**Hand-over after the visit to the drain survey contractor**

They survey sewers by camera and want a wheeled inspection crawler: remote-controlled, on a tether, carrying a camera. Their present machines are too tall for small pipes and sit too low to see well in large ones.

**What it must do**
- Drive in pipes from 300 mm bore upwards, at 18 m/min or more, over joints and debris. Ground clearance at least 20 mm.
- Pull 120 N steadily: tether drag plus slope.
- Put the camera axis anywhere from 160 mm or lower to 260 mm or higher above a flat floor, on command, with the full travel in 25 s.
- Look all round the pipe wall without having to unwind, and at least 100° to each side of straight ahead. The head must also carry a 0.3 kg accessory.
- Show the way back when reversing out.
- Not run away on a slope if power or signal is lost.

**Handling**
- At most 25 kg, and 800 mm long over everything rigid or sprung, to stand in their launch chambers.
- Lowered on ropes: the lifting points must carry 900 N in all.
- A stuck crawler is dragged out by its tether, so that joint must hold 1.5 kN. It must also part on site without tools.

**Environment**
- Sewage, grit and rags, 0 to 40 °C, also run in air. IP68, to 10 m of water.
- They charge submerged equipment with dry gas at 0.7 bar. Ours must accept that and report its pressure.

**What it connects to**
- Their winch stays: 120 m of 8 mm tether with an aramid strength member and six cores (two of 1.5 mm² for power, a data pair, a video pair). It is fed with 60 V at the surface, where the stop button is. Rate the crawler at 48 V and 280 W.

**Business**
- About 200 a year. A premium product: reliability and repair count for more than price.

The designer's answer:

**What the pipe and the rope ask for**

The 300 mm pipe sets the cross-section, and the height range sets the mechanism. I start with 120 mm wheels, 208 mm wide over the tyres. In a 300 mm pipe the tyre shoulders ride up the wall and the axles settle about 61 mm below the pipe's centre. Anything folded up to 193 mm above the wheels' base then has its top corner about 87 mm from the centre, against a radius of 150.

Four wheels would be cheaper, but with axles 300 mm apart a ridge of debris over 24 mm high grounds the belly between them. Three axles at 150 mm leave only 30 mm between tyres, so I take six wheels and steer by driving the sides differently. For turning on the spot at 20.5 kg, the end axles carry about 134 N. At a friction of 0.7 and a lever of 150 mm that is 14 N m, or about 86 N per side over a 163 mm track. This sizes the drive more than the 120 N pull does.

**Two motors in an 86 mm bay**

A 42 mm planetary gear motor with encoder is 131 mm long, so it cannot lie across a bay 86 mm wide. Two lie lengthwise instead, side by side at 43 mm centres, and each turns its middle axle through a 20:30 bevel pair. Output is 3.3 × 1.5 × 0.9 = 4.45 N m per side, or 74 N at the tread; at peak current it is 5.6 N m and 93 N. Spot turns on dry concrete therefore use the peak rating. Speed is 90 × 20/30 = 60 rpm, or 22.6 m/min on a flat floor. In the 300 mm pipe the tyres roll on their shoulders at about 50 mm radius, which leaves 60 × 2π × 0.05 = 19 m/min. A motor of 80 rpm would give about 17 there, 1 short of the need.

Spur gears carry the drive to the end axles. A single idler between axles would need a pitch diameter of 112.5 mm in a chassis 75 mm high. Nine equal gears in a row, module 1.5 with 25 teeth, fit, and three idlers between axles keep all wheels turning the same way. If one end wheel takes the whole peak torque, the tooth force is 5.6/0.01875 = 299 N. That gives about 69 MPa at the root over an 8.5 mm face, easy for case-hardened 16MnCr5. The idlers run on sintered bushes on hardened pins, held in the chassis wall at one end and in the side cover at the other.

Each axle is 420 stainless with a hardened, ground seal land. It runs in a 6801 and a 6001 bearing. Outboard sit two lip seals back to back, one against gas and one against water, with grease between and a labyrinth in the hub ahead of them.

**Raising the camera straight up**

A telescopic mast would have to find 154 mm of stroke in the 94 mm between chassis top and folded roof: three sections with under 20 mm of overlap, sliding in grit. A parallelogram with 280 mm arms would swing the camera 76 mm fore and aft. A scissor with fixed rear pivots and sliding front ends lifts the platform vertically and keeps it level. With the sliders 277 mm from the pivots the links rise 41 mm; at 201 mm they rise 195 mm. The camera axis moves from 141 to 295 mm.

The folded position is the hard one, because the platform rises 277/41 = 6.8 times as fast as the slider moves. Platform, head, accessory and half the links come to about 6.7 kg, so the screw must pull about 66 × 6.8 = 450 N. A Tr 14 × 3 screw, driven by the same type of gear motor held to 80 rpm, is allowed 1,000 N by a current limit, so a stall against the pipe's crown stays bounded. It pulls in tension while lifting, so it cannot buckle, and its 4.4° lead angle locks without a brake. The slider's 76 mm at 4 mm/s takes 19 s. The nut floats 0.5 mm in its crosshead so that side loads stay in the sliders. A bent sheet trough shields the screw from below.

Links are laser-cut 4.76 mm stainless, 30 mm wide at the middle, with plastic bushes that need no grease.

**A head that never unwinds**

Rolling about the pipe's axis and tilting across it reaches the whole wall. Roll is endless through a 12-way slip ring; tilt is 120° each way. Both use a 16 mm gear motor of 0.15 N m with a slip clutch against knocks. Roll has 17:96 teeth and gives about 0.75 N m; tilt has 17:45:50 and gives about 0.37. A 0.3 kg accessory centred 30 mm ahead of the bezel asks 0.3 × 9.81 × 0.059 = 0.17 N m of either axis. The rest is for the head's own imbalance and seal drag. Roll bearings sit 20 mm apart, and the rear one passes blows into the platform housing. A small fixed camera with its own light looks backwards.

**Tether, power and wiring**

The tether's aramid is potted in a brass cone inside a stainless plug. A 5 mm pin lies across a groove in the plug and is lifted by a spring-loaded knob, so no tool is needed. It lies partly in the tail and partly in the plug, so the pull shears it lengthwise: 1,500/(20 × 4.5) = 17 MPa. A dowel clocks the plug and takes the tether's twist before the contacts meet.

The power cores have 2.8 ohm out and back. At 7 A, 60 V falls to 40 V, which still leaves 280 W and lies within the converter's 36 to 75 V input. With the copper at 40 °C, 280 W takes 7.5 A and only 37 V arrive. Tether wound on the drum runs warmer, so the draw it allows has to be worked out. The converter makes 24 V for the wheel and lift motors. A coiled cable links chassis and platform and stretches with the lift. Chassis and platform each have a fill valve and a pressure sensor.

**Making 200 a year**

At this volume moulds and castings do not pay, except for the tyre, which is rubber bonded to its hub. Housings are milled from 6061 and anodised, and round pieces are turned. Chassis covers, links and lugs are laser-cut 304, which takes scraping better than aluminium. One side cover fits both sides. Motors, bevel gears, lead screw, bearings, seals, camera modules and nose lamps are bought.

Assembly goes from the inside out: idlers and axles, side covers, the motor bracket slid into mesh, electronics, tail and lid. Then come the scissor, platform and head, and last the lugs, wheels and plug. A wheel comes off with one M6 screw. The lift motor comes out rearwards once the platform is off the scissor and the rear cover and the motor's can are off the platform.

**Check against the brief**

- 300 mm pipe: met, about 60 mm clear at the roof; the camera sits about 20 mm above centre.
- Speed: met on a flat floor, 22.6 m/min. In the 300 mm pipe, about 19 m/min is too near the 18 to call. The price is torque: spot turns have 93 N per side at peak, only 7 N over the need, and losses in the spur gears and six lip seals can use that up. Spot turns on dry concrete and the speed in the pipe are to be tested; if either falls short, the wheel motors need more power.
- Pull: the motors give 148 N before losses in the spur gears and seals. Grip is the limit: 120 N from 201 N of weight needs a friction of 0.6, more than rubber finds on slime. Ballast up to 25 kg still leaves 0.49, so the hubs need gritted add-on tyres. To be tested in slime.
- Ground clearance: met, 24 mm.
- Camera height: met, 143 to 295 mm in 19 s. The drive stops the slider 0.3 mm short of the hard stops, which costs 2 mm at the bottom.
- View: met, endless roll and 120° each way. Accessory: it takes 0.17 of the tilt's 0.37 N m, but the head's imbalance and seal drag are still to be added up. The head has no mount of its own for it. One must be added, as sharing the bezel's four screws would disturb the window's seal. To be tested.
- Reversing view: met.
- Runaway: missed. Relays to short the drive motors when power or control drops aren't in the model yet. They would brake only a turning motor, so it may creep on a steep slope. To be tested. Before release each wheel motor needs a brake that a spring closes when its current is cut, or the crawler can creep down onto someone in the launch chamber. Its torque, its draw on the 280 W and its room have to be worked out, as only 13 mm are free behind the motors. The model has no brakes yet.
- Length: met, about 700 mm with the spring guard and the head tilting.
- Mass: estimated at 20.5 kg, to be weighed.
- Lifting: designed for 225 N at each front lug and 450 N at the rear pivot bar, 900 N in all; proof load to be tested.
- Tether joint: pin shear is low, but the pin bears on the groove along a line and may mark it. The 1.5 kN pull is to be tested. Tool-free release: met.
- IP68 at 10 m and 0.7 bar gas: the rotary lip seals are rated for 5 bar; the whole is to be tested under water. Pressure reporting: met.
- Temperature: the rear lamp's LEDs reach an estimated 110 °C in 40 °C air, which is their limit. No margin; to be tested, and dimmed if needed. At rated torque the wheel motors shed about 72 W into the closed chassis; how hot it gets in air must be calculated.
- Power: drives at peak, lift, lamps and head come to about 245 W, or 270 W through the converter. That leaves 10 W for both brakes, and less if the tether runs warm on its drum, so whether everything can run at once is to be checked when they are chosen.
- Price: not costed.
- Repair and life: the chassis opens only once the lift's rails are off. Life in grit and rags isn't known and needs an endurance test.

One point stays open in the scissor. I allow each pair of links 0.4 mm of side play at its pivots so the head rattles little, while the stacked tolerances can reach 0.5 mm. Sets at the edge of their tolerances will need fitting by hand, so before release the bars' lengths must be held closer or the play raised to 0.6 mm.

design.py (build123d, millimetres) builds the pieces and their assembly, and ends with product, the parts list, where each made piece names the folder of its shop programs. Its other words: bodies: what moves as one, the first standing still; joins: how the copies of a body hold; joints: a tree, each at 0 in the pose drawn; stops: copies that meet at the end of a range; loops: pins that close a linkage; couples: gears, screws, belts and cables; rolls: how it runs on the floor; springs: their two ends; cables: drawn only; order: each copy with the way it comes from, and how far; show: about six seconds of the product at work; along: threaded on before the wire is fixed; yearly: how many are made in a year; spec: the ratings, loads, sizes and flows of such a product; drives: what moves each axis; tools: tool points with their payload. Part 1 of 4:

FILE: design.py
"""Six-wheel sewer inspection crawler with scissor lift and roll-and-tilt camera head. x right, y forward, z up."""
import math

from build123d import *


UP, DOWN, AHEAD, BACK, RIGHT, LEFT = (0, 0, 1), (0, 0, -1), (0, 1, 0), (0, -1, 0), (1, 0, 0), (-1, 0, 0)
SIDES = (-1, 1)  # left, right
ON_TOP, BELOW = (Align.CENTER, Align.CENTER, Align.MIN), (Align.CENTER, Align.CENTER, Align.MAX)

# Standards
PITCH = {2: 0.4, 2.5: 0.45, 3: 0.5, 4: 0.7, 5: 0.8, 6: 1, 8: 1.25}
CLEARANCE = {2: 2.4, 2.5: 2.9, 3: 3.4, 4: 4.5, 5: 5.5}
COUNTERBORE = {2: 4.3, 2.5: 5, 3: 6, 4: 7.5}
SINK = 2.24  # ISO 10642 head over thread diameter
POINT = math.tan(math.radians(20)) / 2  # height of a 140 degree drill point over its diameter
GLAND = {1.5: (2.1, 1.15), 2: (2.8, 1.5)}  # O-ring cord: width and depth of its groove
LEAD_IN, SEAM = 0.5, 0.4  # SEAM: depth of the fine vee seams on lid and tail
TIGHT = 0.03  # interference of dowels and sintered bushes in reamed or ground holes
PLATE = 4.76  # stainless plate of lid, side covers and links
KEY, KEY_DEPTH, KEY_TOP = 4, 2.5, 7.8  # DIN 6885 key on a 12 mm shaft
BEARINGS = {"6801": (12, 21, 5), "6001": (12, 28, 8), "6802": (15, 24, 5), "6002": (15, 32, 9), "6903": (17, 30, 7), "6804": (20, 32, 7)}
HALL, HOME_MAGNET, MAGNET_COVER = (5, 6.5), (4, 2), 0.5  # barrel of a Hall sensor, its magnet, and the resin over a magnet in the wet

# Chassis: origin in the middle of the rear axle
WHEEL_D, AXLE_PITCH = 120, 150
AXLE_Z = WHEEL_D / 2
AXLES = (0, AXLE_PITCH, 2 * AXLE_PITCH)
MIDDLE = AXLES[1]
REAR, FRONT, BOTTOM, SEAT, CORE = -54, 340, -36, 34, 59
DECK, SIDE = SEAT + PLATE, CORE + PLATE
BAY_X, BAY_Y, BAY_R, FLOOR = 43, (8, 333), 11, -26
REAR_PAD, REAR_BREAK, REAR_SLANT, REAR_CHAMFER, PAD_BEVEL = 31, 10, 14, 3, 1.5
PROW = 10  # bevel under the front end, which stops short of the head's swing with the lift folded
MODULE, TEETH, GEAR_FACE = 1.5, 25, (50, 58.5)  # spur train
GEAR_STEP = MODULE * TEETH
GEAR_ROW = [k * GEAR_STEP for k in range(9)]
IDLERS = [y for y in GEAR_ROW if y not in AXLES]
GEAR_WALL, GEAR_ROOM, IDLER_BUSH = 49.5, 21.5, 12
BUSH_BORE = 8  # ISO 2795 sintered bush, H7 once it is pressed in
PIN_D, PIN_L = BUSH_BORE - 0.04, 18  # idler pin
SIDE_SEAL = [(AXLES[0], 0, 25), (AXLES[2], 0, 25)]
COVER_Y, COVER_Z = (-32, 332), 35.5
LUG_T, LUG_GAP, LUG_SCREWS, LUG_EYE, LUG_HOLE = 3.42, 1.9, [(y, 30) for y in (240, GEAR_ROW[7], 282)], (308, 78), 12
COVER_RIM = [(y, s * 30) for y in GEAR_ROW[1::2] for s in SIDES] + [(y, s * 22.5) for y in (-22.5, AXLES[2] + 22.5) for s in SIDES]
COVER_SCREWS = sorted({*COVER_RIM, *[(AXLES[2] - y, z) for y, z in LUG_SCREWS]} - {*LUG_SCREWS})  # one cover serves both sides
LID_TAIL, LID_TIP, LID_REAR, LID_NECK = 20, -49, -8, 41
LID_SCREWS = [(s * 52, k * 83) for s in SIDES for k in range(5)]
LID_SEAL = [(x, y, BAY_R + 3) for x, y in ((BAY_R - BAY_X, BAY_Y[0] + BAY_R), (BAY_X - BAY_R, BAY_Y[0] + BAY_R), (BAY_X - BAY_R, BAY_Y[1] - BAY_R), (BAY_R - BAY_X, BAY_Y[1] - BAY_R))]
VALVE_Z = 12

# Axles and wheels: stations are distances from the middle plane
AXLE_D, COLLAR_D, AXLE_END, AXLE_FLATS, FLATS_AT, FLATS_R = 12, 16, 97, 9, 87.5, 2.5
INNER_BEARING, OUTER_BEARING, DRIVE_END, RING_SHOULDER = 44.5, 60, 31, 14.8
GAS_SEAL, WATER_SEAL, SEAL_W = (24, 69), (22, 76), 6  # outside and station of two lip seals back to back, with grease between them
END_FLOAT = 0.25  # of an axle between its two bearings
BOSS_D, BOSS_SPIGOT, BOSS_FACE, BOSS_END, BOSS_PCD, BOSS_SEAL = 54, 32, 73, 83.5, 41, 24
BOSS_NOSE = 30  # runs in a labyrinth in the hub
WHEEL_X, WHEEL_W, HUB_D, HUB_WEB, HUB_PCD = 73, 31, 80, (8, 27), 42
RIBS, RIB_W, RIB_START, RIB_H = 24, 9, 4, 5

# Wheel motors and bevel stage
MOTOR_X, MOTOR_FACE, MOTOR_D, MOTOR_PCD, MOTOR_PILOT, MOTOR_SHAFT = 21.5, MIDDLE + 39, 42, 32, 25, 8
GEARBOX_L, MOTOR_L, ENCODER_L = 50, 67, 14
MOTOR_FLAT = 3
PINION_TEETH, BEVEL_TEETH, BEVEL_FACE, BEVEL_WEB, BEVEL_END, PINION_END, PINION_SET = 20, 30, 8, 11.7, 20.5, 33, 28.5
BEVEL_HUB, PINION_HUB = 30, 22
BRACKET_T, BRACKET_FOOT, BRACKET_FOOT_X, BRACKET_SCREWS = 7, 8, 25, (-28, -14)  # the foot reaches under both pinions, between the bevel wheels

# Electronics in the chassis
DRIVE_BOARD, DRIVE_BOARD_Y, DRIVE_BOARD_HOLES, STANDOFF, BOARD_T = (76, 94), 75, (54, 84), 25, 1.6
DRIVE_PLUGS = {"supply": (-16, -40), "tether": (2, -40), "platform": (0, -6), "left motor": (-14, 32), "right motor": (14, 32)}  # on the drive board
CONVERTER_Y, CONVERTER_HOLES = 72, [(0, -33), (0, 33)]

# Tail: origin on the tether's axis at the chassis' rear face
TETHER_Z, TAIL_X, TAIL_Z, TAIL_L, TAIL_END, TAIL_R = -6, 25, (-24, 39), 31, 56, 22
TAIL_STEP, LEDGE_X, LEDGE_Z = (14, 18, 44.5), -11, 29
TAIL_SCREWS = [(s * 20, z) for s in SIDES for z in (-18.5, 33.5)]
SOCKET_D, SOCKET_FLOOR, TETHER_WAY, LEAD_Z, LEAD_D = 36, 22, 14.5, 34, 6
SEAL_BORE, SEAL_MOUTH, SEAL_LEAD = 28, 38, 15  # the bore that seals lies beyond the locking pin, behind a cone of 15 degrees
PLUG_KEY, KEY_Y = (4, 6), -51.5  # the dowel that clocks the plug and takes the twist of the tether
LEAD, LEAD_GLAND = 4.5, (8, 5.2)  # the platform's lead, and the seat into which the tail block squeezes its rubber gland
TAIL_SEAL = [(0, 0, 12), (0, LEAD_Z, 5.5)]
LOCK_X, LOCK_Y, LOCK_D, LOCK_TOP = -17, -46, 5, 16
LOCK_LIFT, LOCK_STEM, LOCK_SEAT, LOCK_THREAD, KNOB_THREAD = 20, 3, (-15, 14), 8, 6  # stroke, and the two seats of the spring
LOCK_SPRING, LOCK_TIP = (4.7, 0.4), 9.5  # outside and wire; how far the pin reaches past the axis
ARM_X, ARM_Y, ARM_Z, ARM_SCREWS, ARM_ENTRY, ARM_SEAM = 8.5, (-21, -88), (22.2, 40), ((-26, 27), (-62, 27)), (-77, 32), -56
BARREL_D, BARREL_NOSE, BARREL_L, ANCHOR_SEAT, GUARD_DEPTH = 42, 29, 90, 62, 12
SPIGOT_L, PLUG_SEAL, INSERT_D, INSERT_SEAT, ANCHOR_D = 11.5, (24.6, 2), 21, 17, 20  # PLUG_SEAL: root and station of the O-ring
GUARD_D, GUARD_TIP, GUARD_WIRE, GUARD_COILS = 26, 22, 2.2, [(11, 8.5), (1.5, 2.6)]  # turns and pitch: open, then close at the tip
COIL_D, COIL_R, COIL_TURNS, CABLE_BUSH, TETHER_D = 7, 14.5, 4.5, 9.5, 8

# Scissor lift
PIVOT_Y, PIVOT_Z, LINK_L, REACH = -31, 111, 280, 272
RISE, LINK_ANGLE = math.sqrt(LINK_L**2 - REACH**2), math.acos(REACH / LINK_L)
SLIDE_Y, SLIDE_RAISED, SLIDE_FOLDED = PIVOT_Y + REACH, 170, 246
LINK_R, LINK_WAIST, BAR_AT, BUSH_D, JOURNAL_D = 9, 15, 25, 10, 8
LINK_BUSH_BORE = JOURNAL_D + 0.1  # as delivered, E10 once it is pressed in
INNER_X, OUTER_X, LINK_PLAY = 34.2, 40.2, 0.2
RAIL_X, RAIL_FOOT, RAIL_EAR, RAIL_TRACK, RAIL_Y = (46.2, 56), 3.5, 50, (48, 51.7), (-50.5, 279)
RAIL_SCREWS = [(48, -45.5), (51.5, 72), (51.5, 140), (51.5, 273)]
SLOT_W, SLIDER_L, SLIDER_T = 12.2, 20, 6
SLOT_Y, SLOT_L = (SLIDE_RAISED + SLIDE_FOLDED) / 2, SLIDE_FOLDED - SLIDE_RAISED + SLIDER_L

# Platform: z from the line of the upper pivots
PLATFORM_Z = PIVOT_Z + RISE
HOUSING_X, HOUSING_Y, HOUSING_Z, SHELF = 47, (123, 304), (-35, 37), 11.5
LID_X, LID_T, LID_DIMPLE = 48, 4, (36.5, 127)
ROOF = HOUSING_Z[1] + LID_T
TOP_SCREWS = [(s * x, y) for s in SIDES for x, y in ((28, 128), (44, 180), (44, 251), (28, 299))]
ROOM_X, ROOM_Y, ROOM_R, LEDGE, ROOM_FLOOR, WELL_Y, WELL_FLOOR = 37.5, (139, 290), 7.5, 20, 14.5, 272, -25
TOP_SEAL = [(x, y, ROOM_R + 2.2) for x, y in ((ROOM_R - ROOM_X, ROOM_Y[0] + ROOM_R), (ROOM_X - ROOM_R, ROOM_Y[0] + ROOM_R), (ROOM_X - ROOM_R, ROOM_Y[1] - ROOM_R), (ROOM_R - ROOM_X, ROOM_Y[1] - ROOM_R))]
BLOCK_X, CHANNEL_Y = 32, (156, 262)
TROUGH_X, TROUGH_Z, TROUGH_T, TROUGH_R, TROUGH_TAB = 30, (-28, -11.5), 1.21, 1.5, (22, 8)  # the sheet that shields the lift screw; half width and length of its tabs
TROUGH_SCREWS = [(s * 16, y) for s in SIDES for y in (CHANNEL_Y[0] - 4.5, CHANNEL_Y[1] + 4.5)]
PLATFORM_BOARD, PLATFORM_BOARD_Y, PLATFORM_BOARD_HOLES = (73, 94), 208, (65, 84)
TOP_PLUGS = {"coil": (19, -1), "lift": (0, -1), "rear camera": (-19, -1), "slip ring": (-13.8, 1), "roll": (15, 1), "left lamp": (-25.3, 1), "right lamp": (25.3, 1)}  # x, and the end of the platform board
HOME_PLUG = (-2, 41)  # upright, on that board
PLUG_PEG = 5.1  # Molex Micro-Fit 43045: from the board's end to the peg
GLAND_X, GLAND_Z, TOP_VALVE = 37, 24.5, (281, -20)
CAN_D, CAN_BORE, CAN_L, CAN_FLANGE, CAN_SEAL = 52, 48, 145, 6, 28.6
CAN_SCREWS = [(s * 17, t * 30) for s in SIDES for t in SIDES]
FLANGE_T, FLANGE_LEAD, FLANGE_DOWEL = 9, 22.5, -21
THRUST_AT, THRUST_CLIP, SCREW_SEAL = 13.5, 22.5, 24.2  # ahead of the housing's rear face
SCREW_D, SCREW_LEAD, SCREW_THREAD, SCREW_STUD, SCREW_SET = 14, 3, (36.5, 135), (8, 7), 9  # Tr 14 x 3 to DIN 103, with a stud in its spindle
CROSSHEAD, LIFT_NUT, NUT_FLOAT, MAGNET_X, LIMIT_MAGNET = (26, 21), (24, 20, 18), 0.5, -19, (8, 3)
SHEET, BEND_R, HOOD_Y, HOOD_NOTCH = 2.66, 3, (-36, 122.5), (21, 85)
SKIRT_Z, SKIRT_END, EAR_R = (-11, 34), 302, 8
SKIRT_SCREWS = [(y, 16) for y in (128, 138, 148)] + [(y, 28) for y in (158, 205, 272, 294)]
BLOCK_SCREWS = (22, 62)  # ahead of the upper rear pivot
APRON_X, APRON_Z, APRON_SCREWS, APRON_CABLE = (41, 46), 13, [(25, 31), (25, 23)], (35, 19)
REAR_CAMERA, CAMERA_D, CAMERA_BACK, CAMERA_L, CAMERA_FLAT = (-16, 10), 30, -23, 26, 13.5
CAMERA_THREAD, CAMERA_NECK, CAMERA_RIM, CAMERA_FLOOR, CAMERA_SCREW, CAMERA_LEAD = 27, 14.5, 21.5, 8, 4, (-7.6, 4.8)
REAR_RING, HEAD_RING, RING_T, RING_SCREWS = (21.5, 10), (34.5, 15), 1, 10

# Nose: origin on the roll axis at the housing's front face, z forward
ROLL_Z, NOSE_PLATE, NOSE_END = -11, 5, 38
NOSE_OUTLINE = [(40, -38), (60, -22), (60, 15), (33, 48), (-33, 48), (-60, 15), (-60, -22), (-40, -38)]
NOSE_SCREWS = [(s * 41, y) for s in SIDES for y in (-19, 27)]
NOSE_DOWELS, DOWEL_SLIP = [(s * 31, 36) for s in SIDES], 3.02  # they bring the two roll bearings in line
FINE, FINE_PINION, ROLL_TEETH, TILT_IDLER, TILT_TEETH, FINE_FACE = 0.6, 17, 96, 45, 50, 4.5  # head gears
ROLL_MOTOR, LAMP_X, LAMP_LEAD = FINE * (FINE_PINION + ROLL_TEETH) / 2, 48, 32.5
NOSE_ROOM, NOSE_LAND = [(0, 0, 30.5), (LAMP_X, 0, 5.5), (0, ROLL_MOTOR, 8.5), (-LAMP_X, 0, 5.5)], 2.1
FRONT_SEAL = [(0, 0, 17.5), (LAMP_LEAD, 0, 6), (0, ROLL_MOTOR, 11), (-LAMP_LEAD, 0, 6)]
NOSE_ROOF, ROLL_GEAR_AT, ROLL_BEARING, ROLL_FLAT, ROLL_HOME = 13.5, 8, 18, 8.8, (18, 10)
REAR_BEARING, ROLL_SEAL, LABYRINTH = NOSE_PLATE - BEARINGS["6903"][2], (25, 35, 6), 32.5  # the rear bearing passes a knock on the head to the housing
SPINDLE_FLANGE, SPINDLE_D, SPINDLE_PILOT, SPINDLE_SEAL, SLIP_RING = (33, 39), 52, 20, 12.6, (12.5, 19)
FORK_SCREWS, FORK_DOWEL = [(s * 8, t * 21) for s in SIDES for t in SIDES], 19
SMALL_D, SMALL_L, SMALL_PCD, SMALL_SHAFT, SMALL_FLAT = 16, 47, 12, 3, 1  # head motors

# Fork and camera drum: origins on the roll axis at the fork's back and on the tilt axis but for the crown
FORK_X, FORK_R, FORK_BASE, TILT_Y, FORK_POCKET = (24.5, 39.5), 26, 27, 62, 34
IDLER_Y, TILT_MOTOR_Z, TILT_MOTOR_X = TILT_Y - FINE * (TILT_IDLER + TILT_TEETH) / 2, 7, FORK_POCKET - 7
TILT_MOTOR_Y = IDLER_Y - math.sqrt((FINE * (FINE_PINION + TILT_IDLER) / 2) ** 2 - TILT_MOTOR_Z**2)
FORK_ROOM, FORK_LEAD, FORK_COVER = [(14, -8.6, 8), (TILT_Y, 0, 16.6), (14, 8.6, 8)], (11, -6.5), 2.5
FORK_COVER_SCREWS = [(y, s * 22.8) for y in (8, 52) for s in SIDES] + [(TILT_Y + 22.8, 0)]
DRUM_D, DRUM_X, DRUM_FACE, DRUM_BORE, DRUM_LEDGE, DRUM_SET, DRUM_SEAL = 68, 24, 24, 30, 19, 21.2, 19.6
GLASS_GAP = 0.15  # the window floats on its O-ring
BEZEL_T, GLASS, BEZEL_SCREWS, MODULE_SCREWS = 5, (43, 3), [(s * 19, t * 19) for s in SIDES for t in SIDES], 7
MODULE_SEAT = DRUM_FACE + 3.8  # of the module screws' seals
TILT_BEARING, TILT_RELIEF, TILT_WAY = FORK_POCKET - BEARINGS["6802"][2], (21, 0.5), 15.6  # the relief keeps the fork off the bearing's inner ring
X_RING, TILT_SEAL, TILT_SEAL_AT = (15.6, 1.78), (15, 18.2, 2), FORK_X[0] + 1  # AS568-016 X-ring: bore and section; its land, and diameter and width of its rotary groove
TRUNNION_D, TRUNNION_TIP, TRUNNION_STEP, TRUNNION_SEAL = AXLE_D - 0.04, (10, 14.5), 19.5, (7.6, 15.8)  # the O-ring sits on a thinner tip, so it passes clear of the set screw's hole
TILT_RANGE, TILT_HOME, HALL_WALL = 120, 18, 1.5  # the drum has a magnet on that radius for straight ahead and for each end of the range
TRUNNION_GEAR, TRUNNION_FLAT, TILT_IDLER_BORE = FORK_POCKET + 0.5, AXLE_D / 2 - 0.6, 4.03


# Sketches and cutters

def place(point, way=UP, across=None):
    """A location at point whose z runs along way, and whose x along across."""
    return Plane(point, across or (AHEAD if abs(way[0]) > 0.5 else RIGHT), way).location


def facing(way, points):
    return [place(p, way) for p in points]


def out(side):
    return (side, 0, 0)


def around(radius, count, start=0):
    return [(radius * math.cos(a), radius * math.sin(a)) for a in (math.radians(start + k * 360 / count) for k in range(count))]


def corners(size, at=(0, 0)):
    return [(at[0] + s * size[0] / 2, at[1] + t * size[1] / 2) for s in SIDES for t in SIDES]


def across_x(x):
    return Plane.YZ.offset(x)


def across_y(y):
    return Plane.XZ.offset(-y)


def across_z(z):
    return Plane.XY.offset(z)


def outline(plane, points):
    """A polygon on plane; a third number rounds that corner."""
    with BuildSketch() as flat:
        Polygon(*[p[:2] for p in points], align=None)
        for x, y, radius in (p for p in points if len(p) > 2):
            fillet(flat.vertices().sort_by_distance((x, y, 0))[0], radius)
    return plane * flat.face()


def belt(circles, grow=0):
    """The closed line round circles (x, y, radius), given counter-clockwise."""
    ring = [(Vector(x, y), r + grow) for x, y, r in circles]
    leave = [math.atan2((b - a).Y, (b - a).X) - math.acos((r - q) / (b - a).length) for (a, r), (b, q) in zip(ring, ring[1:] + ring[:1])]
    rim = lambda k, angle: ring[k][0] + Vector(math.cos(angle), math.sin(angle)) * ring[k][1]
    edges = []
    for k, angle in enumerate(leave):
        turn = (angle - leave[k - 1]) % math.tau
        edges.append(Edge.make_three_point_arc(rim(k, angle - turn), rim(k, angle - turn / 2), rim(k, angle)))
        edges.append(Edge.make_line(rim(k, angle), rim((k + 1) % len(ring), angle)))
    return Wire(edges)


def hull(plane, circles, grow=0):
    return plane * Face(belt(circles, grow))


def groove(plane, circles, cord, grow=0):
    """The plan of an O-ring groove."""
    half = GLAND[cord][0] / 2
    return plane * Face(belt(circles, grow + half), [belt(circles, grow - half)])


def section(*points):
    """Half the section of a round piece from (diameter, z) pairs; a third number chamfers that corner."""
    spots, line = [Vector(p[0] / 2, 0, p[1]) for p in points], []
    for k, p in enumerate(points):
        line += [spots[k] + (spots[n % len(spots)] - spots[k]).normalized() * p[2] for n in (k - 1, k + 1)] if len(p) > 2 else [spots[k]]
    return Face(Wire.make_polygon(line))


def bore(*steps, lead=0, tip=False):
    """Cuts a stepped hole, (diameter, depth) for each step, at the present locations."""
    line, top = [(0, 0)], 0
    for d, depth in steps:
        line += [(d + 2 * lead, 0), (d, -lead), (d, -depth)] if lead and not top else [(d, -top), (d, -depth)]
        top = depth
    add(Solid.revolve(section(*line, (0, -top - tip * POINT * steps[-1][0])), 360, Axis.Z), mode=Mode.SUBTRACT)


def core(m, pitch=None):
    """The tap drill of a thread."""
    d = m - (pitch or PITCH[m])
    return round(d, 2) if d < 3 else round(d + 0.001, 1)


def tapped(m, depth):
    bore((m, depth), (core(m), depth + 1.7 * PITCH[m]), tip=True)


def countersunk(m, depth):
    bore((CLEARANCE[m], depth), lead=(SINK * m - CLEARANCE[m]) / 2)


def counterbored(m, seat, depth):
    bore((COUNTERBORE[m], seat), (CLEARANCE[m], depth))


def block(xs, ys, zs, mode=Mode.ADD):
    with Locations(tuple(sum(v) / 2 for v in (xs, ys, zs))):
        Box(*(abs(v[1] - v[0]) for v in (xs, ys, zs)), mode=mode)


def flank(module, teeth, radius, backlash):
    """Half the angle of an involute tooth of 20 degrees at that radius."""
    pitch, angle = module * teeth / 2, math.radians(20)
    roll = math.acos(min(1, pitch * math.cos(angle) / radius))
    return (math.pi * module / 2 - backlash) / (2 * pitch) + math.tan(angle) - angle - math.tan(roll) + roll


def backlash(module):
    return 0.08 * module


def toothed(plane, module, teeth):
    """The outline of a spur gear with a tooth on +x."""
    pitch = module * teeth / 2
    root, tip = pitch - 1.25 * module, pitch + module
    start = max(root, pitch * math.cos(math.radians(20)))
    edges = []
    for k in range(teeth):
        spot = lambda r, s, n=k: Vector(r, 0).rotate(Axis.Z, math.degrees(n * math.tau / teeth + s * flank(module, teeth, r, backlash(module))))
        for s in SIDES:
            edges.append(Edge.make_three_point_arc(spot(start, s), spot((start + tip) / 2, s), spot(tip, s)))
            if start > root:
                edges.append(Edge.make_line(spot(root, s), spot(start, s)))
        edges += [Edge.make_line(spot(tip, -1), spot(tip, 1)), Edge.make_line(spot(root, 1), spot(root, -1, k + 1))]
    return plane * Face(Wire(edges))


def with_flat(plane, d, flat):
    """A round hole with a flat toward +x."""
    with BuildSketch() as flatted:
        Circle(d / 2)
        with Locations((flat + d / 2, 0)):
            Rectangle(d, d, mode=Mode.SUBTRACT)
    return plane * flatted.face()


def with_flats(plane, d, flats, radius):
    """A round with two flats that look along y, and round corners."""
    with BuildSketch() as flatted:
        Circle(d / 2)
        Rectangle(2 * d, flats, mode=Mode.INTERSECT)
        fillet(flatted.vertices().filter_by(lambda v: abs(v.Y) > 1), radius)
    return plane * flatted.face()


def seam(start, way, length):
    """Cuts a fine vee into a top face."""
    extrude(outline(Plane(start, Vector(UP).cross(Vector(way)), way), [(-SEAM, 0), (0, -SEAM), (SEAM, 0)]), length, way, mode=Mode.SUBTRACT)


def keyway(side_at, z, length, width=KEY):
    """The plan of a keyway on the +x side of a shaft."""
    with BuildSketch(across_x(side_at)) as plan:
        with Locations((0, z)):
            SlotOverall(length, width, rotation=90)
    return plan.sketch


# Chassis

def make_chassis():
    with BuildPart() as chassis:
        extrude(outline(across_x(0), [(REAR, BOTTOM), (FRONT - PROW, BOTTOM), (FRONT, BOTTOM + PROW), (FRONT, DECK), (REAR + REAR_CHAMFER, DECK), (REAR, DECK - REAR_CHAMFER)]), SIDE, both=True)
        lid_edge = [(s * x, *rest) for s in SIDES for x, *rest in [(SIDE + 1, FRONT + 1), (SIDE + 1, LID_REAR - 0.2), (LID_NECK + 0.2, LID_REAR - 0.2, 3), (LID_TAIL + 0.2, LID_TIP - 0.2, 5)][::-s]]
        extrude(outline(across_z(SEAT), lid_edge), PLATE, UP, mode=Mode.SUBTRACT)
        with BuildSketch(across_z(FLOOR)):  # motor and electronics bay
            with Locations((0, sum(BAY_Y) / 2)):
                RectangleRounded(2 * BAY_X, BAY_Y[1] - BAY_Y[0], BAY_R)
        extrude(amount=SEAT - FLOOR, mode=Mode.SUBTRACT)
        extrude(groove(across_z(SEAT), LID_SEAL, 2), GLAND[2][1], DOWN, mode=Mode.SUBTRACT)
        for s in SIDES:
            extrude(outline(across_x(s * REAR_PAD), [(REAR, REAR_BREAK), (REAR, BOTTOM), (REAR + REAR_SLANT, BOTTOM)]), SIDE, out(s), mode=Mode.SUBTRACT)
            block((s * CORE, s * SIDE), (COVER_Y[0] - 0.2, COVER_Y[1] + 0.2), (BOTTOM, DECK), Mode.SUBTRACT)
            extrude(hull(across_x(s * GEAR_WALL), [(y, 0, GEAR_ROOM) for y in AXLES[::2]]), CORE - GEAR_WALL, out(s), mode=Mode.SUBTRACT)  # gear case
            extrude(groove(across_x(s * CORE), SIDE_SEAL, 2), GLAND[2][1], out(-s), mode=Mode.SUBTRACT)
            with Locations(*facing(out(s), [(s * GEAR_WALL, y, 0) for y in AXLES])):
                bore((BEARINGS["6801"][1], GEAR_WALL - INNER_BEARING), (18.5, GEAR_WALL - BAY_X), lead=LEAD_IN)
            with Locations(*facing(out(s), [(s * GEAR_WALL, y, 0) for y in IDLERS])):
                bore((PIN_D - TIGHT, GEAR_WALL - BAY_X), lead=0.3)
            for spots, depth in ((COVER_SCREWS, 8.8), (LUG_SCREWS, 11.3)):
                with Locations(*facing(out(s), [(s * CORE, y, z) for y, z in spots])):
                    tapped(4, depth)
            pad = chassis.faces().filter_by(Axis.X).group_by(Axis.X)[-1 if s > 0 else 0].sort_by(Axis.Y)[0]
            chamfer(pad.edges().sort_by(Axis.Y)[:-1], PAD_BEVEL)
        with Locations(*[(x, y, SEAT) for x, y in LID_SCREWS], *[(s * x, y, DECK if y < LID_REAR else SEAT) for s in SIDES for x, y in RAIL_SCREWS]):
            tapped(4, 9)
        with Locations(*[(0, MOTOR_FACE + y, FLOOR) for y in BRACKET_SCREWS]):
            tapped(4, 7.1)
        with Locations(*[(x, y, FLOOR) for x, y in corners(DRIVE_BOARD_HOLES, (0, DRIVE_BOARD_Y))], *[(x, CONVERTER_Y + y, FLOOR) for x, y in CONVERTER_HOLES]):
            tapped(3, 7)
        with Locations(*facing(BACK, [(x, REAR, TETHER_Z + z) for x, z in TAIL_SCREWS])):
            tapped(4, 9.2)
        for d, z in ((TETHER_WAY, 0), (LEAD_D, LEAD_Z)):  # cable ways
            with Locations(place((0, REAR, TETHER_Z + z), BACK)):
                bore((d, BAY_Y[0] - REAR))
        with Locations(place((0, REAR, TETHER_Z + LEAD_Z), BACK)):
            bore(LEAD_GLAND, tip=True)
        with Locations(place((0, FRONT, VALVE_Z), AHEAD)):
            bore((8, FRONT - BAY_Y[1]))  # M8 x 1 for the fill valve
    return chassis.part


def lid_outline():
    return [(s * x, *rest) for s in SIDES for x, *rest in [(CORE - 0.2, FRONT, 4), (CORE - 0.2, LID_REAR, 2), (LID_NECK, LID_REAR, 3), (LID_TAIL, LID_TIP, 5)][::-s]]


def make_chassis_lid():
    with BuildPart() as lid:
        extrude(outline(Plane.XY, lid_outline()), PLATE, UP)
        seam((0, LID_TIP, PLATE), AHEAD, LID_REAR - LID_TIP)
        with Locations(*[(x, y, PLATE) for x, y in LID_SCREWS]):
            countersunk(4, PLATE)
        with Locations(*[(s * x, y, PLATE) for s in SIDES for x, y in RAIL_SCREWS[1:]]):
            bore((CLEARANCE[4], PLATE))
    return lid.part


def make_side_cover():
    """Origin on the middle axle, inner face up."""
    with BuildPart() as cover:
        with BuildSketch():
            RectangleRounded(COVER_Y[1] - COVER_Y[0], 2 * COVER_Z, 6)
        extrude(amount=PLATE)
        with Locations(*[(y - MIDDLE, 0, PLATE) for y in AXLES]):
            bore((BOSS_SPIGOT, PLATE))
        with Locations(*[(y - MIDDLE + u, v, PLATE) for y in AXLES for u, v in around(BOSS_PCD / 2, 4, 45)]):
            countersunk(3, PLATE)
        with Locations(*[(y - MIDDLE, 0, PLATE) for y in IDLERS]):
            bore((PIN_D + 0.1, 3), lead=0.3)  # steadies the idler pins
        with Locations(*[(y - MIDDLE, z, PLATE) for y, z in COVER_SCREWS + LUG_SCREWS]):
            bore((CLEARANCE[4], PLATE))
    return cover.part


LUG_HOLES = [(y - LUG_SCREWS[0][0], 0) for y, _ in LUG_SCREWS]


def make_right_lifting_lug():
    """Origin on the rear screw; one blank serves both sides."""
    eye = (LUG_EYE[0] - LUG_SCREWS[0][0], LUG_EYE[1] - LUG_SCREWS[0][1])
    with BuildPart() as lug:
        extrude(hull(Plane.XY, [(0, 0, 7), (*LUG_HOLES[-1], 7), (*eye, 12)]), LUG_T, UP)
        with Locations((*eye, LUG_T)):
            bore((LUG_HOLE, LUG_T))
        with Locations(*[(x, y, LUG_T) for x, y in LUG_HOLES]):
            countersunk(4, LUG_T)
    return lug.part


def make_left_lifting_lug():
    with BuildPart() as lug:
        add(make_right_lifting_lug())
        mirror(about=Plane.XZ, mode=Mode.REPLACE)
    return lug.part


def make_sleeve(d, hole, length):
    with BuildPart() as sleeve:
        revolve(section((hole, 0), (d, 0, 0.3), (d, length, 0.3), (hole, length)), Axis.Z)
    return sleeve.part


def make_lug_spacer():
    with BuildPart() as strip:
        extrude(hull(Plane.XY, [(0, 0, 5), (*LUG_HOLES[-1], 5)]), LUG_GAP, UP)
        with Locations(*[(x, y, LUG_GAP) for x, y in LUG_HOLES]):
            bore((CLEARANCE[4], LUG_GAP))
    return strip.part


def make_axle_boss():
    """Origin on the face that bears on the side cover."""
    d, width = BEARINGS["6001"][1:]
    start, seat, gas, water, face, end = (v - SIDE for v in (CORE + 0.5, OUTER_BEARING + width + END_FLOAT, GAS_SEAL[1] + SEAL_W, WATER_SEAL[1] + SEAL_W, BOSS_FACE, BOSS_END))
    lip = AXLE_D + 0.6
    with BuildPart() as boss:
        revolve(section((d, start, LEAD_IN), (BOSS_SPIGOT - 0.03, start, LEAD_IN), (BOSS_SPIGOT - 0.03, 0), (BOSS_D, 0, 0.3), (BOSS_D, 4, 0.5), (BOSS_D - 2, 4), (BOSS_D - 2, face, 1), (BOSS_NOSE, face), (BOSS_NOSE, end, 1),
                        (lip, end), (lip, water), (WATER_SEAL[0], water), (WATER_SEAL[0], gas, 0.4), (GAS_SEAL[0], gas), (GAS_SEAL[0], seat, 0.4), (d, seat)), Axis.Z)
        with BuildSketch():  # O-ring groove
            Circle(BOSS_SEAL + GLAND[1.5][0] / 2)
            Circle(BOSS_SEAL - GLAND[1.5][0] / 2, mode=Mode.SUBTRACT)
        extrude(amount=GLAND[1.5][1], mode=Mode.SUBTRACT)
        with Locations(*facing(DOWN, [(x, y, 0) for x, y in around(BOSS_PCD / 2, 4, 45)])):
            tapped(3, 6.1)
    return boss.part


BEVEL_AT = MOTOR_X + BEVEL_WEB
AXLE_KEYS = [((GEAR_FACE[0] + GEAR_FACE[1]) / 2 - 0.25, 8), (MOTOR_X + (BEVEL_WEB + BEVEL_END) / 2, 8)]  # middle and length


def make_axle(driven=False):
    """z is the distance from the middle plane. The seals run on a hardened, ground land, and the wheel is clamped to the end face."""
    slip, ramp = AXLE_D - 0.03, 2.4
    start = [(0, DRIVE_END), (AXLE_D, DRIVE_END, 0.3), (AXLE_D, BEVEL_AT - 1.1), (11.5, BEVEL_AT - 1.1), (11.5, BEVEL_AT), (AXLE_D, BEVEL_AT)] if driven else [(0, INNER_BEARING), (AXLE_D, INNER_BEARING, LEAD_IN)]
    with BuildPart() as axle:
        revolve(section(*start, (AXLE_D, GEAR_FACE[1]), (COLLAR_D, GEAR_FACE[1]), (COLLAR_D, OUTER_BEARING), (AXLE_D, OUTER_BEARING), (AXLE_D, BOSS_END), (slip, BOSS_END + 0.5), (slip, AXLE_END - ramp),
                        (10.2, AXLE_END), (0, AXLE_END)), Axis.Z)
        with BuildSketch(across_z(FLATS_AT)):
            Circle(COLLAR_D / 2)
            add(with_flats(Plane.XY, slip + 0.01, AXLE_FLATS, FLATS_R + 0.2), mode=Mode.SUBTRACT)
        extrude(amount=AXLE_END - FLATS_AT, mode=Mode.SUBTRACT)
        for z, length in AXLE_KEYS[: 1 + driven]:
            extrude(keyway(AXLE_D / 2 - KEY_DEPTH, z, length), KEY_DEPTH, RIGHT, mode=Mode.SUBTRACT)
        with Locations((0, 0, AXLE_END)):
            tapped(6, 10)
    return axle.part


def make_drive_axle():
    return make_axle(True)


GEAR_W = GEAR_FACE[1] - GEAR_FACE[0]


def hub_keyway(plane):
    """With round corners for the quench."""
    return outline(plane, [(0, -KEY / 2), (KEY_TOP, -KEY / 2, 0.6), (KEY_TOP, KEY / 2, 0.6), (0, KEY / 2)])


def make_axle_gear():
    """Origin on the inner face of the teeth."""
    hub = GEAR_WALL - GEAR_FACE[0]
    with BuildPart() as gear:
        extrude(toothed(Plane.XY, MODULE, TEETH), GEAR_W, UP)
        Cylinder(RING_SHOULDER / 2, -hub, align=BELOW)
        revolve(section((0, hub), (AXLE_D + 0.6, hub), (AXLE_D, hub + 0.3), (AXLE_D, GEAR_W - 0.3), (AXLE_D + 0.6, GEAR_W), (0, GEAR_W)), Axis.Z, mode=Mode.SUBTRACT)
        extrude(hub_keyway(across_z(hub)), GEAR_W - hub, UP, mode=Mode.SUBTRACT)
    return gear.part


def make_idler_gear():
    with BuildPart() as gear:
        extrude(toothed(Plane.XY, MODULE, TEETH), GEAR_W, UP)
        with Locations((0, 0, GEAR_W)):
            bore((IDLER_BUSH, GEAR_W), lead=LEAD_IN)
    return gear.part


def make_idler_pin():
    with BuildPart() as pin:
        revolve(section((0, 0), (PIN_D, 0, LEAD_IN), (PIN_D, PIN_L, LEAD_IN), (0, PIN_L)), Axis.Z)
    return pin.part


def make_bevel_spacer():
    return make_sleeve(RING_SHOULDER, AXLE_D + 0.1, INNER_BEARING - MOTOR_X - BEVEL_END)


def make_motor_bracket():
    """Origin between the two motors' faces."""
    with BuildPart() as bracket:
        block((0.1 - BAY_X, BAY_X - 0.1), (-BRACKET_T, 0), (FLOOR, MOTOR_D / 2))
        block((-BRACKET_FOOT_X, BRACKET_FOOT_X), (BRACKET_SCREWS[0] - 6, 0), (FLOOR, FLOOR + BRACKET_FOOT))
        with Locations(*facing(AHEAD, [(s * MOTOR_X, 0, 0) for s in SIDES])):
            bore((MOTOR_PILOT + 0.05, BRACKET_T), lead=LEAD_IN)
        with Locations(*facing(AHEAD, [(s * MOTOR_X + x, 0, z) for s in SIDES for x, z in around(MOTOR_PCD / 2, 4, 45)])):
            bore((CLEARANCE[4], BRACKET_T))
        with Locations(*[(0, y, FLOOR + BRACKET_FOOT) for y in BRACKET_SCREWS]):
            bore((CLEARANCE[4], BRACKET_FOOT))
    return bracket.part


HUB_SEAT, HUB_MOUTH = [v - WHEEL_X for v in (BOSS_END + 1, FLATS_AT + 0.2, AXLE_END)], 12.5  # floors of labyrinth, round mouth and socket


def make_wheel_hub():
    """Origin on the inner face. The screw clamps the floor of the socket to the end of the axle."""
    mouth, step, floor = HUB_SEAT
    with BuildPart() as hub:
        revolve(section((BOSS_D + 3, 0, LEAD_IN), (HUB_D, 0), (HUB_D, WHEEL_W), (62, WHEEL_W, 1.5), (62, HUB_WEB[1]), (6.4, HUB_WEB[1]), (6.4, step), (HUB_MOUTH, step), (HUB_MOUTH, mouth, LEAD_IN),
                        (BOSS_NOSE + 2, mouth), (BOSS_NOSE + 2, HUB_WEB[0]), (BOSS_D + 3, HUB_WEB[0])), Axis.Z)
        extrude(with_flats(across_z(step), AXLE_D, AXLE_FLATS + 0.06, FLATS_R), floor - step, UP, mode=Mode.SUBTRACT)  # takes the axle's flats
        with Locations(*[(x, y, HUB_WEB[1]) for x, y in around(HUB_PCD / 2, 4, 45)]):
            tapped(5, 10)  # for add-on tyres
    return hub.part


def make_tyre():
    crown, base = WHEEL_D, WHEEL_D - 2 * RIB_H
    with BuildPart() as tyre:
        revolve(section((HUB_D, 0), (base, 0), (base + 3, 1.5), (base + 3, RIB_START), (base, RIB_START + 2), (base - 1, 13), (94, 27), (88, WHEEL_W), (HUB_D, WHEEL_W)), Axis.Z)
        with BuildPart(mode=Mode.PRIVATE) as rib:
            extrude(outline(Plane.XZ, [(50, RIB_START - 2), (base / 2 + 1, RIB_START - 2), (crown / 2, RIB_START), (crown / 2 - 0.3, 13, 12), (50, 28, 4), (44.5, WHEEL_W - 0.6), (42, WHEEL_W - 0.6)]), RIB_W / 2, both=True)
            with BuildSketch(Plane.YZ):  # the ribs taper toward the shoulder
                Polygon((-RIB_W / 2, 0), (RIB_W / 2, 0), (RIB_W / 2, RIB_START), (RIB_W / 2 - 1.5, WHEEL_W), (1.5 - RIB_W / 2, WHEEL_W), (-RIB_W / 2, RIB_START), align=None)
            extrude(amount=crown, mode=Mode.INTERSECT)
        with PolarLocations(0, RIBS):
            add(rib.part)
    return tyre.part


# Tail and tether plug

def tail_round():
    """The outline of the tail block's rear part: a barrel with the locking pin's ledge."""
    with BuildSketch() as flat:
        add(Face(belt([(0, 0, TAIL_R), (3 - TAIL_X, -LOCK_TIP, 3)])))
        Polygon((-TAIL_X, -LOCK_TIP), (LEDGE_X, -LOCK_TIP), (LEDGE_X, LEDGE_Z), (-TAIL_X, LEDGE_Z), align=None)
        fillet(flat.vertices().sort_by_distance((LEDGE_X, TAIL_R - 3, 0))[0], 3.5)
    return across_y(-TAIL_L) * flat.face()


def make_tail_block():
    half, length, top = TAIL_STEP
    cone = 1 / math.tan(math.radians(SEAL_LEAD))
    with BuildPart() as tail:
        block((-TAIL_X, TAIL_X), (-TAIL_L, 0), TAIL_Z)
        extrude(outline(across_x(0), [(0, TAIL_Z[1]), (0, top), (2.5 - length, top), (-length, top - 2.5), (-length, TAIL_Z[1])]), half, both=True)
        seam((0, 0, top), BACK, length)
        extrude(tail_round(), TAIL_END - TAIL_L, BACK)
        extrude(outline(across_z(ARM_Z[0]), [(-ARM_X - 0.05, -TAIL_L), (ARM_X + 0.05, -TAIL_L), (ARM_X + 0.05, ARM_Y[0], 2.5), (-ARM_X - 0.05, ARM_Y[0], 2.5)]), top, UP, mode=Mode.SUBTRACT)
        with BuildPart(mode=Mode.PRIVATE) as way:  # M16 x 1.5 for the socket at its end
            revolve(section((0, 0), (16, 0), (16, SOCKET_FLOOR), (SEAL_BORE, SOCKET_FLOOR), (SEAL_BORE, SEAL_MOUTH - cone), (SEAL_BORE + 2, SEAL_MOUTH), (SOCKET_D, SEAL_MOUTH),
                            (SOCKET_D, TAIL_END - 1), (SOCKET_D + 2, TAIL_END), (0, TAIL_END)), Axis.Z)
        with Locations(place((0, 0, 0), BACK)):
            add(way.part, mode=Mode.SUBTRACT)
        with Locations((0, KEY_Y, TAIL_R)):
            bore((PLUG_KEY[0] - TIGHT, PLUG_KEY[1]))
        with Locations(place((0, ARM_Y[0], LEAD_Z), BACK)):
            bore((LEAD_D, -ARM_Y[0]))
        with Locations(*facing(BACK, [(x, -TAIL_L, z) for x, z in TAIL_SCREWS])):
            counterbored(4, 4, TAIL_L)
        extrude(groove(across_y(0), TAIL_SEAL, 1.5), GLAND[1.5][1], BACK, mode=Mode.SUBTRACT)
        with Locations((LOCK_X, LOCK_Y, LEDGE_Z)):
            bore((8, LOCK_THREAD + 1), (core(8, 1), 11.5), (LOCK_D + 0.1, LEDGE_Z + TAIL_R))  # M8 x 1, and open below to drain
        with Locations(place((TAIL_X, *ARM_SCREWS[0]), RIGHT)):
            bore((CLEARANCE[4], TAIL_X), (4, 2 * TAIL_X))
    return tail.part


def make_cable_arm(side):
    """One half of the duct that takes the coiled cable into the tail; the halves meet on x = 0."""
    (y0, y1), (z0, z1) = ARM_Y, ARM_Z
    with BuildPart() as arm:
        extrude(outline(across_x(0), [(y0, z0), (y0, z1), (y1 + 5, z1), (y1, z1 - 5), (y1, z0)]), ARM_X, out(side))
        chamfer(arm.faces().sort_by(Axis.X)[-1 if side > 0 else 0].edges(), 1.5)
        seam((0, ARM_SEAM, z1), out(side), ARM_X)
        extrude(hull(across_x(0), [(ARM_ENTRY[0], LEAD_Z, LEAD_D / 2), (0, LEAD_Z, LEAD_D / 2)]), LEAD_D / 2, out(side), mode=Mode.SUBTRACT)
        with Locations(place((side * ARM_X, *ARM_SCREWS[0]), out(side))):
            bore((CLEARANCE[4], ARM_X))
        with Locations(place((side * ARM_X, *ARM_SCREWS[1]), out(side))):
            counterbored(3, 3, ARM_X) if side > 0 else bore((3, ARM_X))
        if side > 0:
            with Locations(place((ARM_X, *ARM_ENTRY), RIGHT)):
                bore((CABLE_BUSH, ARM_X), lead=LEAD_IN)
    return arm.part


def make_left_cable_arm():
    return make_cable_arm(-1)


def make_right_cable_arm():
    return make_cable_arm(1)


LOCK_GROOVE, KEY_SLOT = BARREL_NOSE - TAIL_END - LOCK_Y, (TAIL_R - PLUG_KEY[1] - 0.3, SPIGOT_L - 3, BARREL_NOSE - 2)  # floor and ends of the slot


def make_plug_barrel():
    """Origin at the tip that enters the tail block; the slot for the dowel is on +x. The dowel is 8 mm into it before the O-ring seals or a contact meets."""
    spigot, nose, (root, seal), (floor, start, end) = SEAL_BORE - 0.06, SOCKET_D - 0.06, PLUG_SEAL, KEY_SLOT
    half = LOCK_D / 2 + 0.1
    waist = 2 * (-LOCK_X - half)
    with BuildPart() as barrel:
        revolve(section((INSERT_D, 0, LEAD_IN), (spigot, 0, LEAD_IN), (spigot, seal), (root, seal), (root, seal + GLAND[2][0]), (spigot, seal + GLAND[2][0]), (spigot, SPIGOT_L), (nose, SPIGOT_L, 1),
                        (nose, LOCK_GROOVE - half, 0.3), (waist, LOCK_GROOVE - half), (waist, LOCK_GROOVE + half), (nose, LOCK_GROOVE + half, 0.3),
                        (nose, BARREL_NOSE), (BARREL_D, BARREL_NOSE, LEAD_IN), (BARREL_D, BARREL_L, 1.5), (GUARD_D + 0.1, BARREL_L, 1), (GUARD_D + 0.1, BARREL_L - GUARD_DEPTH), (9, BARREL_L - GUARD_DEPTH),
                        (9, ANCHOR_SEAT), (ANCHOR_D, ANCHOR_SEAT), (ANCHOR_D, INSERT_SEAT, 0.2), (INSERT_D, INSERT_SEAT)), Axis.Z)
        extrude(keyway(floor, (start + end) / 2, end - start, PLUG_KEY[0] + 0.1), BARREL_D, RIGHT, mode=Mode.SUBTRACT)
    return barrel.part


ANCHOR_L, ANCHOR_SEAL = 25, (17.7, 19)  # root and station of its O-ring
ANCHOR_TAPER = [(16, 0), (9, ANCHOR_L - 5), (9, ANCHOR_L)]


def make_anchor_cone():
    (root, z), width, d = ANCHOR_SEAL, GLAND[1.5][0], ANCHOR_D - 0.1
    with BuildPart() as cone:  # the tether's aramid is potted in the taper
        revolve(section(*ANCHOR_TAPER, (d, ANCHOR_L, LEAD_IN), (d, z + width), (root, z + width), (root, z), (d, z), (d, 0, 0.3)), Axis.Z)
    return cone.part


def make_arm_potting():
    """Fills the arm's duct round the end of the coiled cable's jacket."""
    with BuildPart() as potting:
        extrude(hull(across_x(0), [(ARM_ENTRY[0], LEAD_Z, LEAD_D / 2), (0, LEAD_Z, LEAD_D / 2)]), LEAD_D / 2, both=True)
        block((-ARM_X, ARM_X), (ARM_Y[0], LEAD_D), ARM_Z, Mode.SUBTRACT)
        with Locations(place((0, ARM_Y[0], LEAD_Z), AHEAD)):
            bore((LEAD, ARM_Y[0] - ARM_ENTRY[0]))
        with Locations(place((ARM_X, *ARM_ENTRY), RIGHT)):
            bore((COIL_D, ARM_X))
    return potting.part


def make_locking_body():
    """Origin on the ledge of the tail block, as for pin and knob."""
    with BuildPart() as body:
        revolve(section((0, -LOCK_THREAD), (8, -LOCK_THREAD, 0.6), (8, -1.5), (6.7, -1.5), (6.7, 0), (7, 0), (7, LOCK_TOP, 0.4), (0, LOCK_TOP)), Axis.Z)
        extrude(hexagon(0, 10), 4, UP)
        with Locations(place((0, 0, -LOCK_THREAD), DOWN)):
            bore((LOCK_D + 0.1, LOCK_THREAD + LOCK_SEAT[1]), (LOCK_STEM + 0.1, LOCK_THREAD + LOCK_TOP))
    return body.part


def make_locking_pin():
    """Lies in the plug's groove; its middle step meets the body at the end of the stroke."""
    (seat, roof), tip, end = LOCK_SEAT, -LEDGE_Z - LOCK_TIP, LOCK_TOP + KNOB_THREAD
    with BuildPart() as pin:
        revolve(section((0, tip), (LOCK_D, tip, 0.7), (LOCK_D, seat), (3.7, seat), (3.7, roof - LOCK_LIFT), (LOCK_STEM, roof - LOCK_LIFT), (LOCK_STEM, end, 0.3), (0, end)), Axis.Z)
    return pin.part


def make_locking_spring():
    d, wire = LOCK_SPRING
    return make_washer(d - 2 * wire, d, LOCK_SEAT[1] - LOCK_SEAT[0])

def make_locking_knob():
    """Its skirt stands over the body and takes a knock from the side."""
    with BuildPart() as knob:
        revolve(section((0, LOCK_TOP - 4), (9, LOCK_TOP - 4), (9, LOCK_TOP + 4), (15, LOCK_TOP + 6), (15, LOCK_TOP + 10, 1), (0, LOCK_TOP + 10)), Axis.Z)
        Cylinder(3.55, LOCK_TOP, align=ON_TOP, mode=Mode.SUBTRACT)
        with Locations(place((0, 0, LOCK_TOP), DOWN)):
            tapped(LOCK_STEM, KNOB_THREAD + 0.5)
    return knob.part


def guard_wire(turn):
    """Radius and height of the wire's middle after so many turns."""
    (turns, pitch), (close, fine) = GUARD_COILS
    return (GUARD_D - GUARD_WIRE + (GUARD_TIP - GUARD_D) * turn / (turns + close)) / 2, pitch * min(turn, turns) + fine * max(turn - turns, 0)


def make_spring_guard():
    steps = round(12 * sum(turns for turns, _ in GUARD_COILS))
    with BuildPart() as guard:
        with BuildLine() as coil:
            Spline(*[Vector(r, 0, z).rotate(Axis.Z, 30 * k) for k in range(steps + 1) for r, z in [guard_wire(k / 12)]])
        with BuildSketch(Plane(coil.line @ 0, z_dir=coil.line % 0)):
            Circle(GUARD_WIRE / 2)
        sweep(path=coil.line, is_frenet=True)
    return guard.part


# Scissor lift

def make_base_rail(side):
    """Origin on the lid over the rear axle."""
    (x0, x1), (y0, y1), high = RAIL_X, RAIL_Y, PIVOT_Z - AXLE_Z - DECK
    tab, neck = RAIL_SCREWS[0][0], PIVOT_Y - 11.5
    foot = [(tab - 5, y0, 1), (tab + 5, y0, 1), (tab + 5, neck, 2.5), (x1, neck), (x1, y1), (x0, y1), (x0, neck + 0.5, 2.5), (tab - 5, neck + 0.5)]
    with BuildPart() as rail:
        extrude(outline(Plane.XY, [(side * x, *rest) for x, *rest in foot]), RAIL_FOOT, UP)
        extrude(outline(across_x(side * x0), [(PIVOT_Y - 9, 0), (PIVOT_Y + 30, 0), (PIVOT_Y + 30, RAIL_FOOT), (PIVOT_Y + 22, RAIL_FOOT, 5), (PIVOT_Y + 5, high + 8, 8), (PIVOT_Y - 9, high + 8, 7.5)]), RAIL_EAR - x0, out(side))
        ends = (SLOT_Y - SLOT_L / 2 - 6, SLOT_Y + SLOT_L / 2 + 6)
        extrude(outline(across_x(side * RAIL_TRACK[0]), [(ends[0], RAIL_FOOT), (ends[1], RAIL_FOOT), (ends[1], high + 11, 8), (ends[0], high + 11, 8)]), RAIL_TRACK[1] - RAIL_TRACK[0], out(side))
        with BuildSketch(across_x(0)):
            with Locations((SLOT_Y, high)):
                SlotOverall(SLOT_L, SLOT_W)
            with Locations((PIVOT_Y, high)):
                Circle(JOURNAL_D / 2)
        extrude(amount=side * x1, mode=Mode.SUBTRACT)
        with Locations(*[(side * x, y, RAIL_FOOT) for x, y in RAIL_SCREWS]):
            bore((CLEARANCE[4], RAIL_FOOT))
    return rail.part


def make_left_base_rail():
    return make_base_rail(-1)


def make_right_base_rail():
    return make_base_rail(1)


def make_link():
    with BuildPart() as link:
        with BuildSketch():
            for end in (0, LINK_L):
                add(Face(belt([(end, 0, LINK_R), (LINK_L / 2, 0, LINK_WAIST)])))
        extrude(amount=PLATE)
        with Locations(*[(x, 0, PLATE) for x in (0, LINK_L / 2, LINK_L)]):
            bore((BUSH_D, PLATE), lead=0.3)
        with Locations((BAR_AT, 0, PLATE)):
            bore((CLEARANCE[5], PLATE))
    return link.part


def make_bar(d, half, m):
    with BuildPart() as bar:
        revolve(section((0, -half), (d, -half, LEAD_IN), (d, half, LEAD_IN), (0, half)), Axis.Z)
        with Locations(place((0, 0, half)), place((0, 0, -half), DOWN)):
            tapped(m, 2 * m + 1)
    return bar.part


def make_pivot_bar():
    return make_bar(11, OUTER_X - LINK_PLAY, 6)


def make_cross_bar():
    return make_bar(9, OUTER_X, 5)


def make_slider_bar():
    return make_bar(11, INNER_X - LINK_PLAY, 6)


def make_inner_cross_bar():
    return make_bar(9, INNER_X, 5)


PIN_START, SLEEVE_START = INNER_X - LINK_PLAY, OUTER_X - LINK_PLAY


def make_pivot_pin():
    """Origin under the head."""
    d, length = JOURNAL_D - 0.03, HOUSING_X - PIN_START
    with BuildPart() as pin:
        revolve(section((0, -2.5), (13, -2.5, LEAD_IN), (13, 0), (d, 0), (d, length, 0.3), (0, length)), Axis.Z)
        with Locations((0, 0, length)):
            tapped(5, 9)
    return pin.part


def make_pivot_block():
    """Holds the upper rear pivot and spreads its moment along the skirt."""
    with BuildPart() as pivot:
        extrude(hull(Plane.XY, [(0, 0, 6.5), (BLOCK_SCREWS[-1], 0, 5.5)]), HOUSING_X - OUTER_X, UP)
        with Locations((0, 0, HOUSING_X - OUTER_X)):
            bore((JOURNAL_D, HOUSING_X - OUTER_X), lead=0.3)
        with Locations(*[(x, 0, HOUSING_X - OUTER_X) for x in BLOCK_SCREWS]):
            bore((4, HOUSING_X - OUTER_X))
    return pivot.part


def make_slider_sleeve():
    return make_sleeve(12, JOURNAL_D + 0.1, RAIL_TRACK[0] - SLEEVE_START)


def make_slider():
    with BuildPart() as slider:
        with BuildSketch():
            SlotOverall(SLIDER_L, SLOT_W - 0.2)
        extrude(amount=SLIDER_T - 2)
        with BuildSketch(across_z(SLIDER_T - 2)):
            SlotOverall(SLIDER_L + 4, 16)
        extrude(amount=2)
        with Locations((0, 0, SLIDER_T)):
            bore((JOURNAL_D + 0.03, SLIDER_T))
    return slider.part


def make_crosshead():
    """The nut floats in its window, so only thrust reaches the screw."""
    length, high = CROSSHEAD
    with BuildPart() as head:
        Box(2 * SLEEVE_START, length, high)
        with BuildSketch():
            RectangleRounded(LIFT_NUT[0] + 2 * NUT_FLOAT, LIFT_NUT[1] + 0.1, 3.5)
        extrude(amount=high, both=True, mode=Mode.SUBTRACT)
        with Locations(place((0, -length / 2, 0), BACK)):
            bore((SCREW_D + 2.5, length), lead=0.3)
        with Locations(*[place((s * SLEEVE_START, 0, 0), out(s)) for s in SIDES]):
            tapped(6, 13)
        with Locations((MAGNET_X, 0, high / 2)):
            bore((LIMIT_MAGNET[0] + 0.1, LIMIT_MAGNET[1] + MAGNET_COVER))
    return head.part


TROUGH_FLAT, TROUGH_Y = TROUGH_X - TROUGH_T - TROUGH_R, (CHANNEL_Y[0] + 1, CHANNEL_Y[1] - 1)


def trough_floor():
    """Between the two bends, with a tab at each end and holes that drain it."""
    (half, tab), (y0, y1) = TROUGH_TAB, CHANNEL_Y
    with BuildSketch() as floor:
        with Locations((0, (y0 + y1) / 2)):
            Rectangle(2 * TROUGH_FLAT, TROUGH_Y[1] - TROUGH_Y[0])
            RectangleRounded(2 * half, y1 - y0 + 2 * tab, 3)
            with GridLocations(2 * TROUGH_SCREWS[-1][0], 40, 2, 3):
                Circle(3, mode=Mode.SUBTRACT)
        with Locations(*TROUGH_SCREWS):
            Circle(CLEARANCE[3] / 2, mode=Mode.SUBTRACT)
    return floor.face()


def make_screw_trough():
    """Closes the channel of the lift screw against the tyres' spray and rags."""
    (y0, y1), (z0, z1) = TROUGH_Y, TROUGH_Z
    with BuildPart() as trough:
        extrude(across_z(z0) * trough_floor(), TROUGH_T, DOWN)
        for s in SIDES:
            revolve(outline(across_x(s * TROUGH_FLAT), [(y0, z0 - TROUGH_T), (y1, z0 - TROUGH_T), (y1, z0), (y0, z0)]), Axis((s * TROUGH_FLAT, 0, z0 + TROUGH_R), (0, -s, 0)), 90)
            block((s * (TROUGH_X - TROUGH_T), s * TROUGH_X), TROUGH_Y, (z0 + TROUGH_R, z1))
    return trough.part
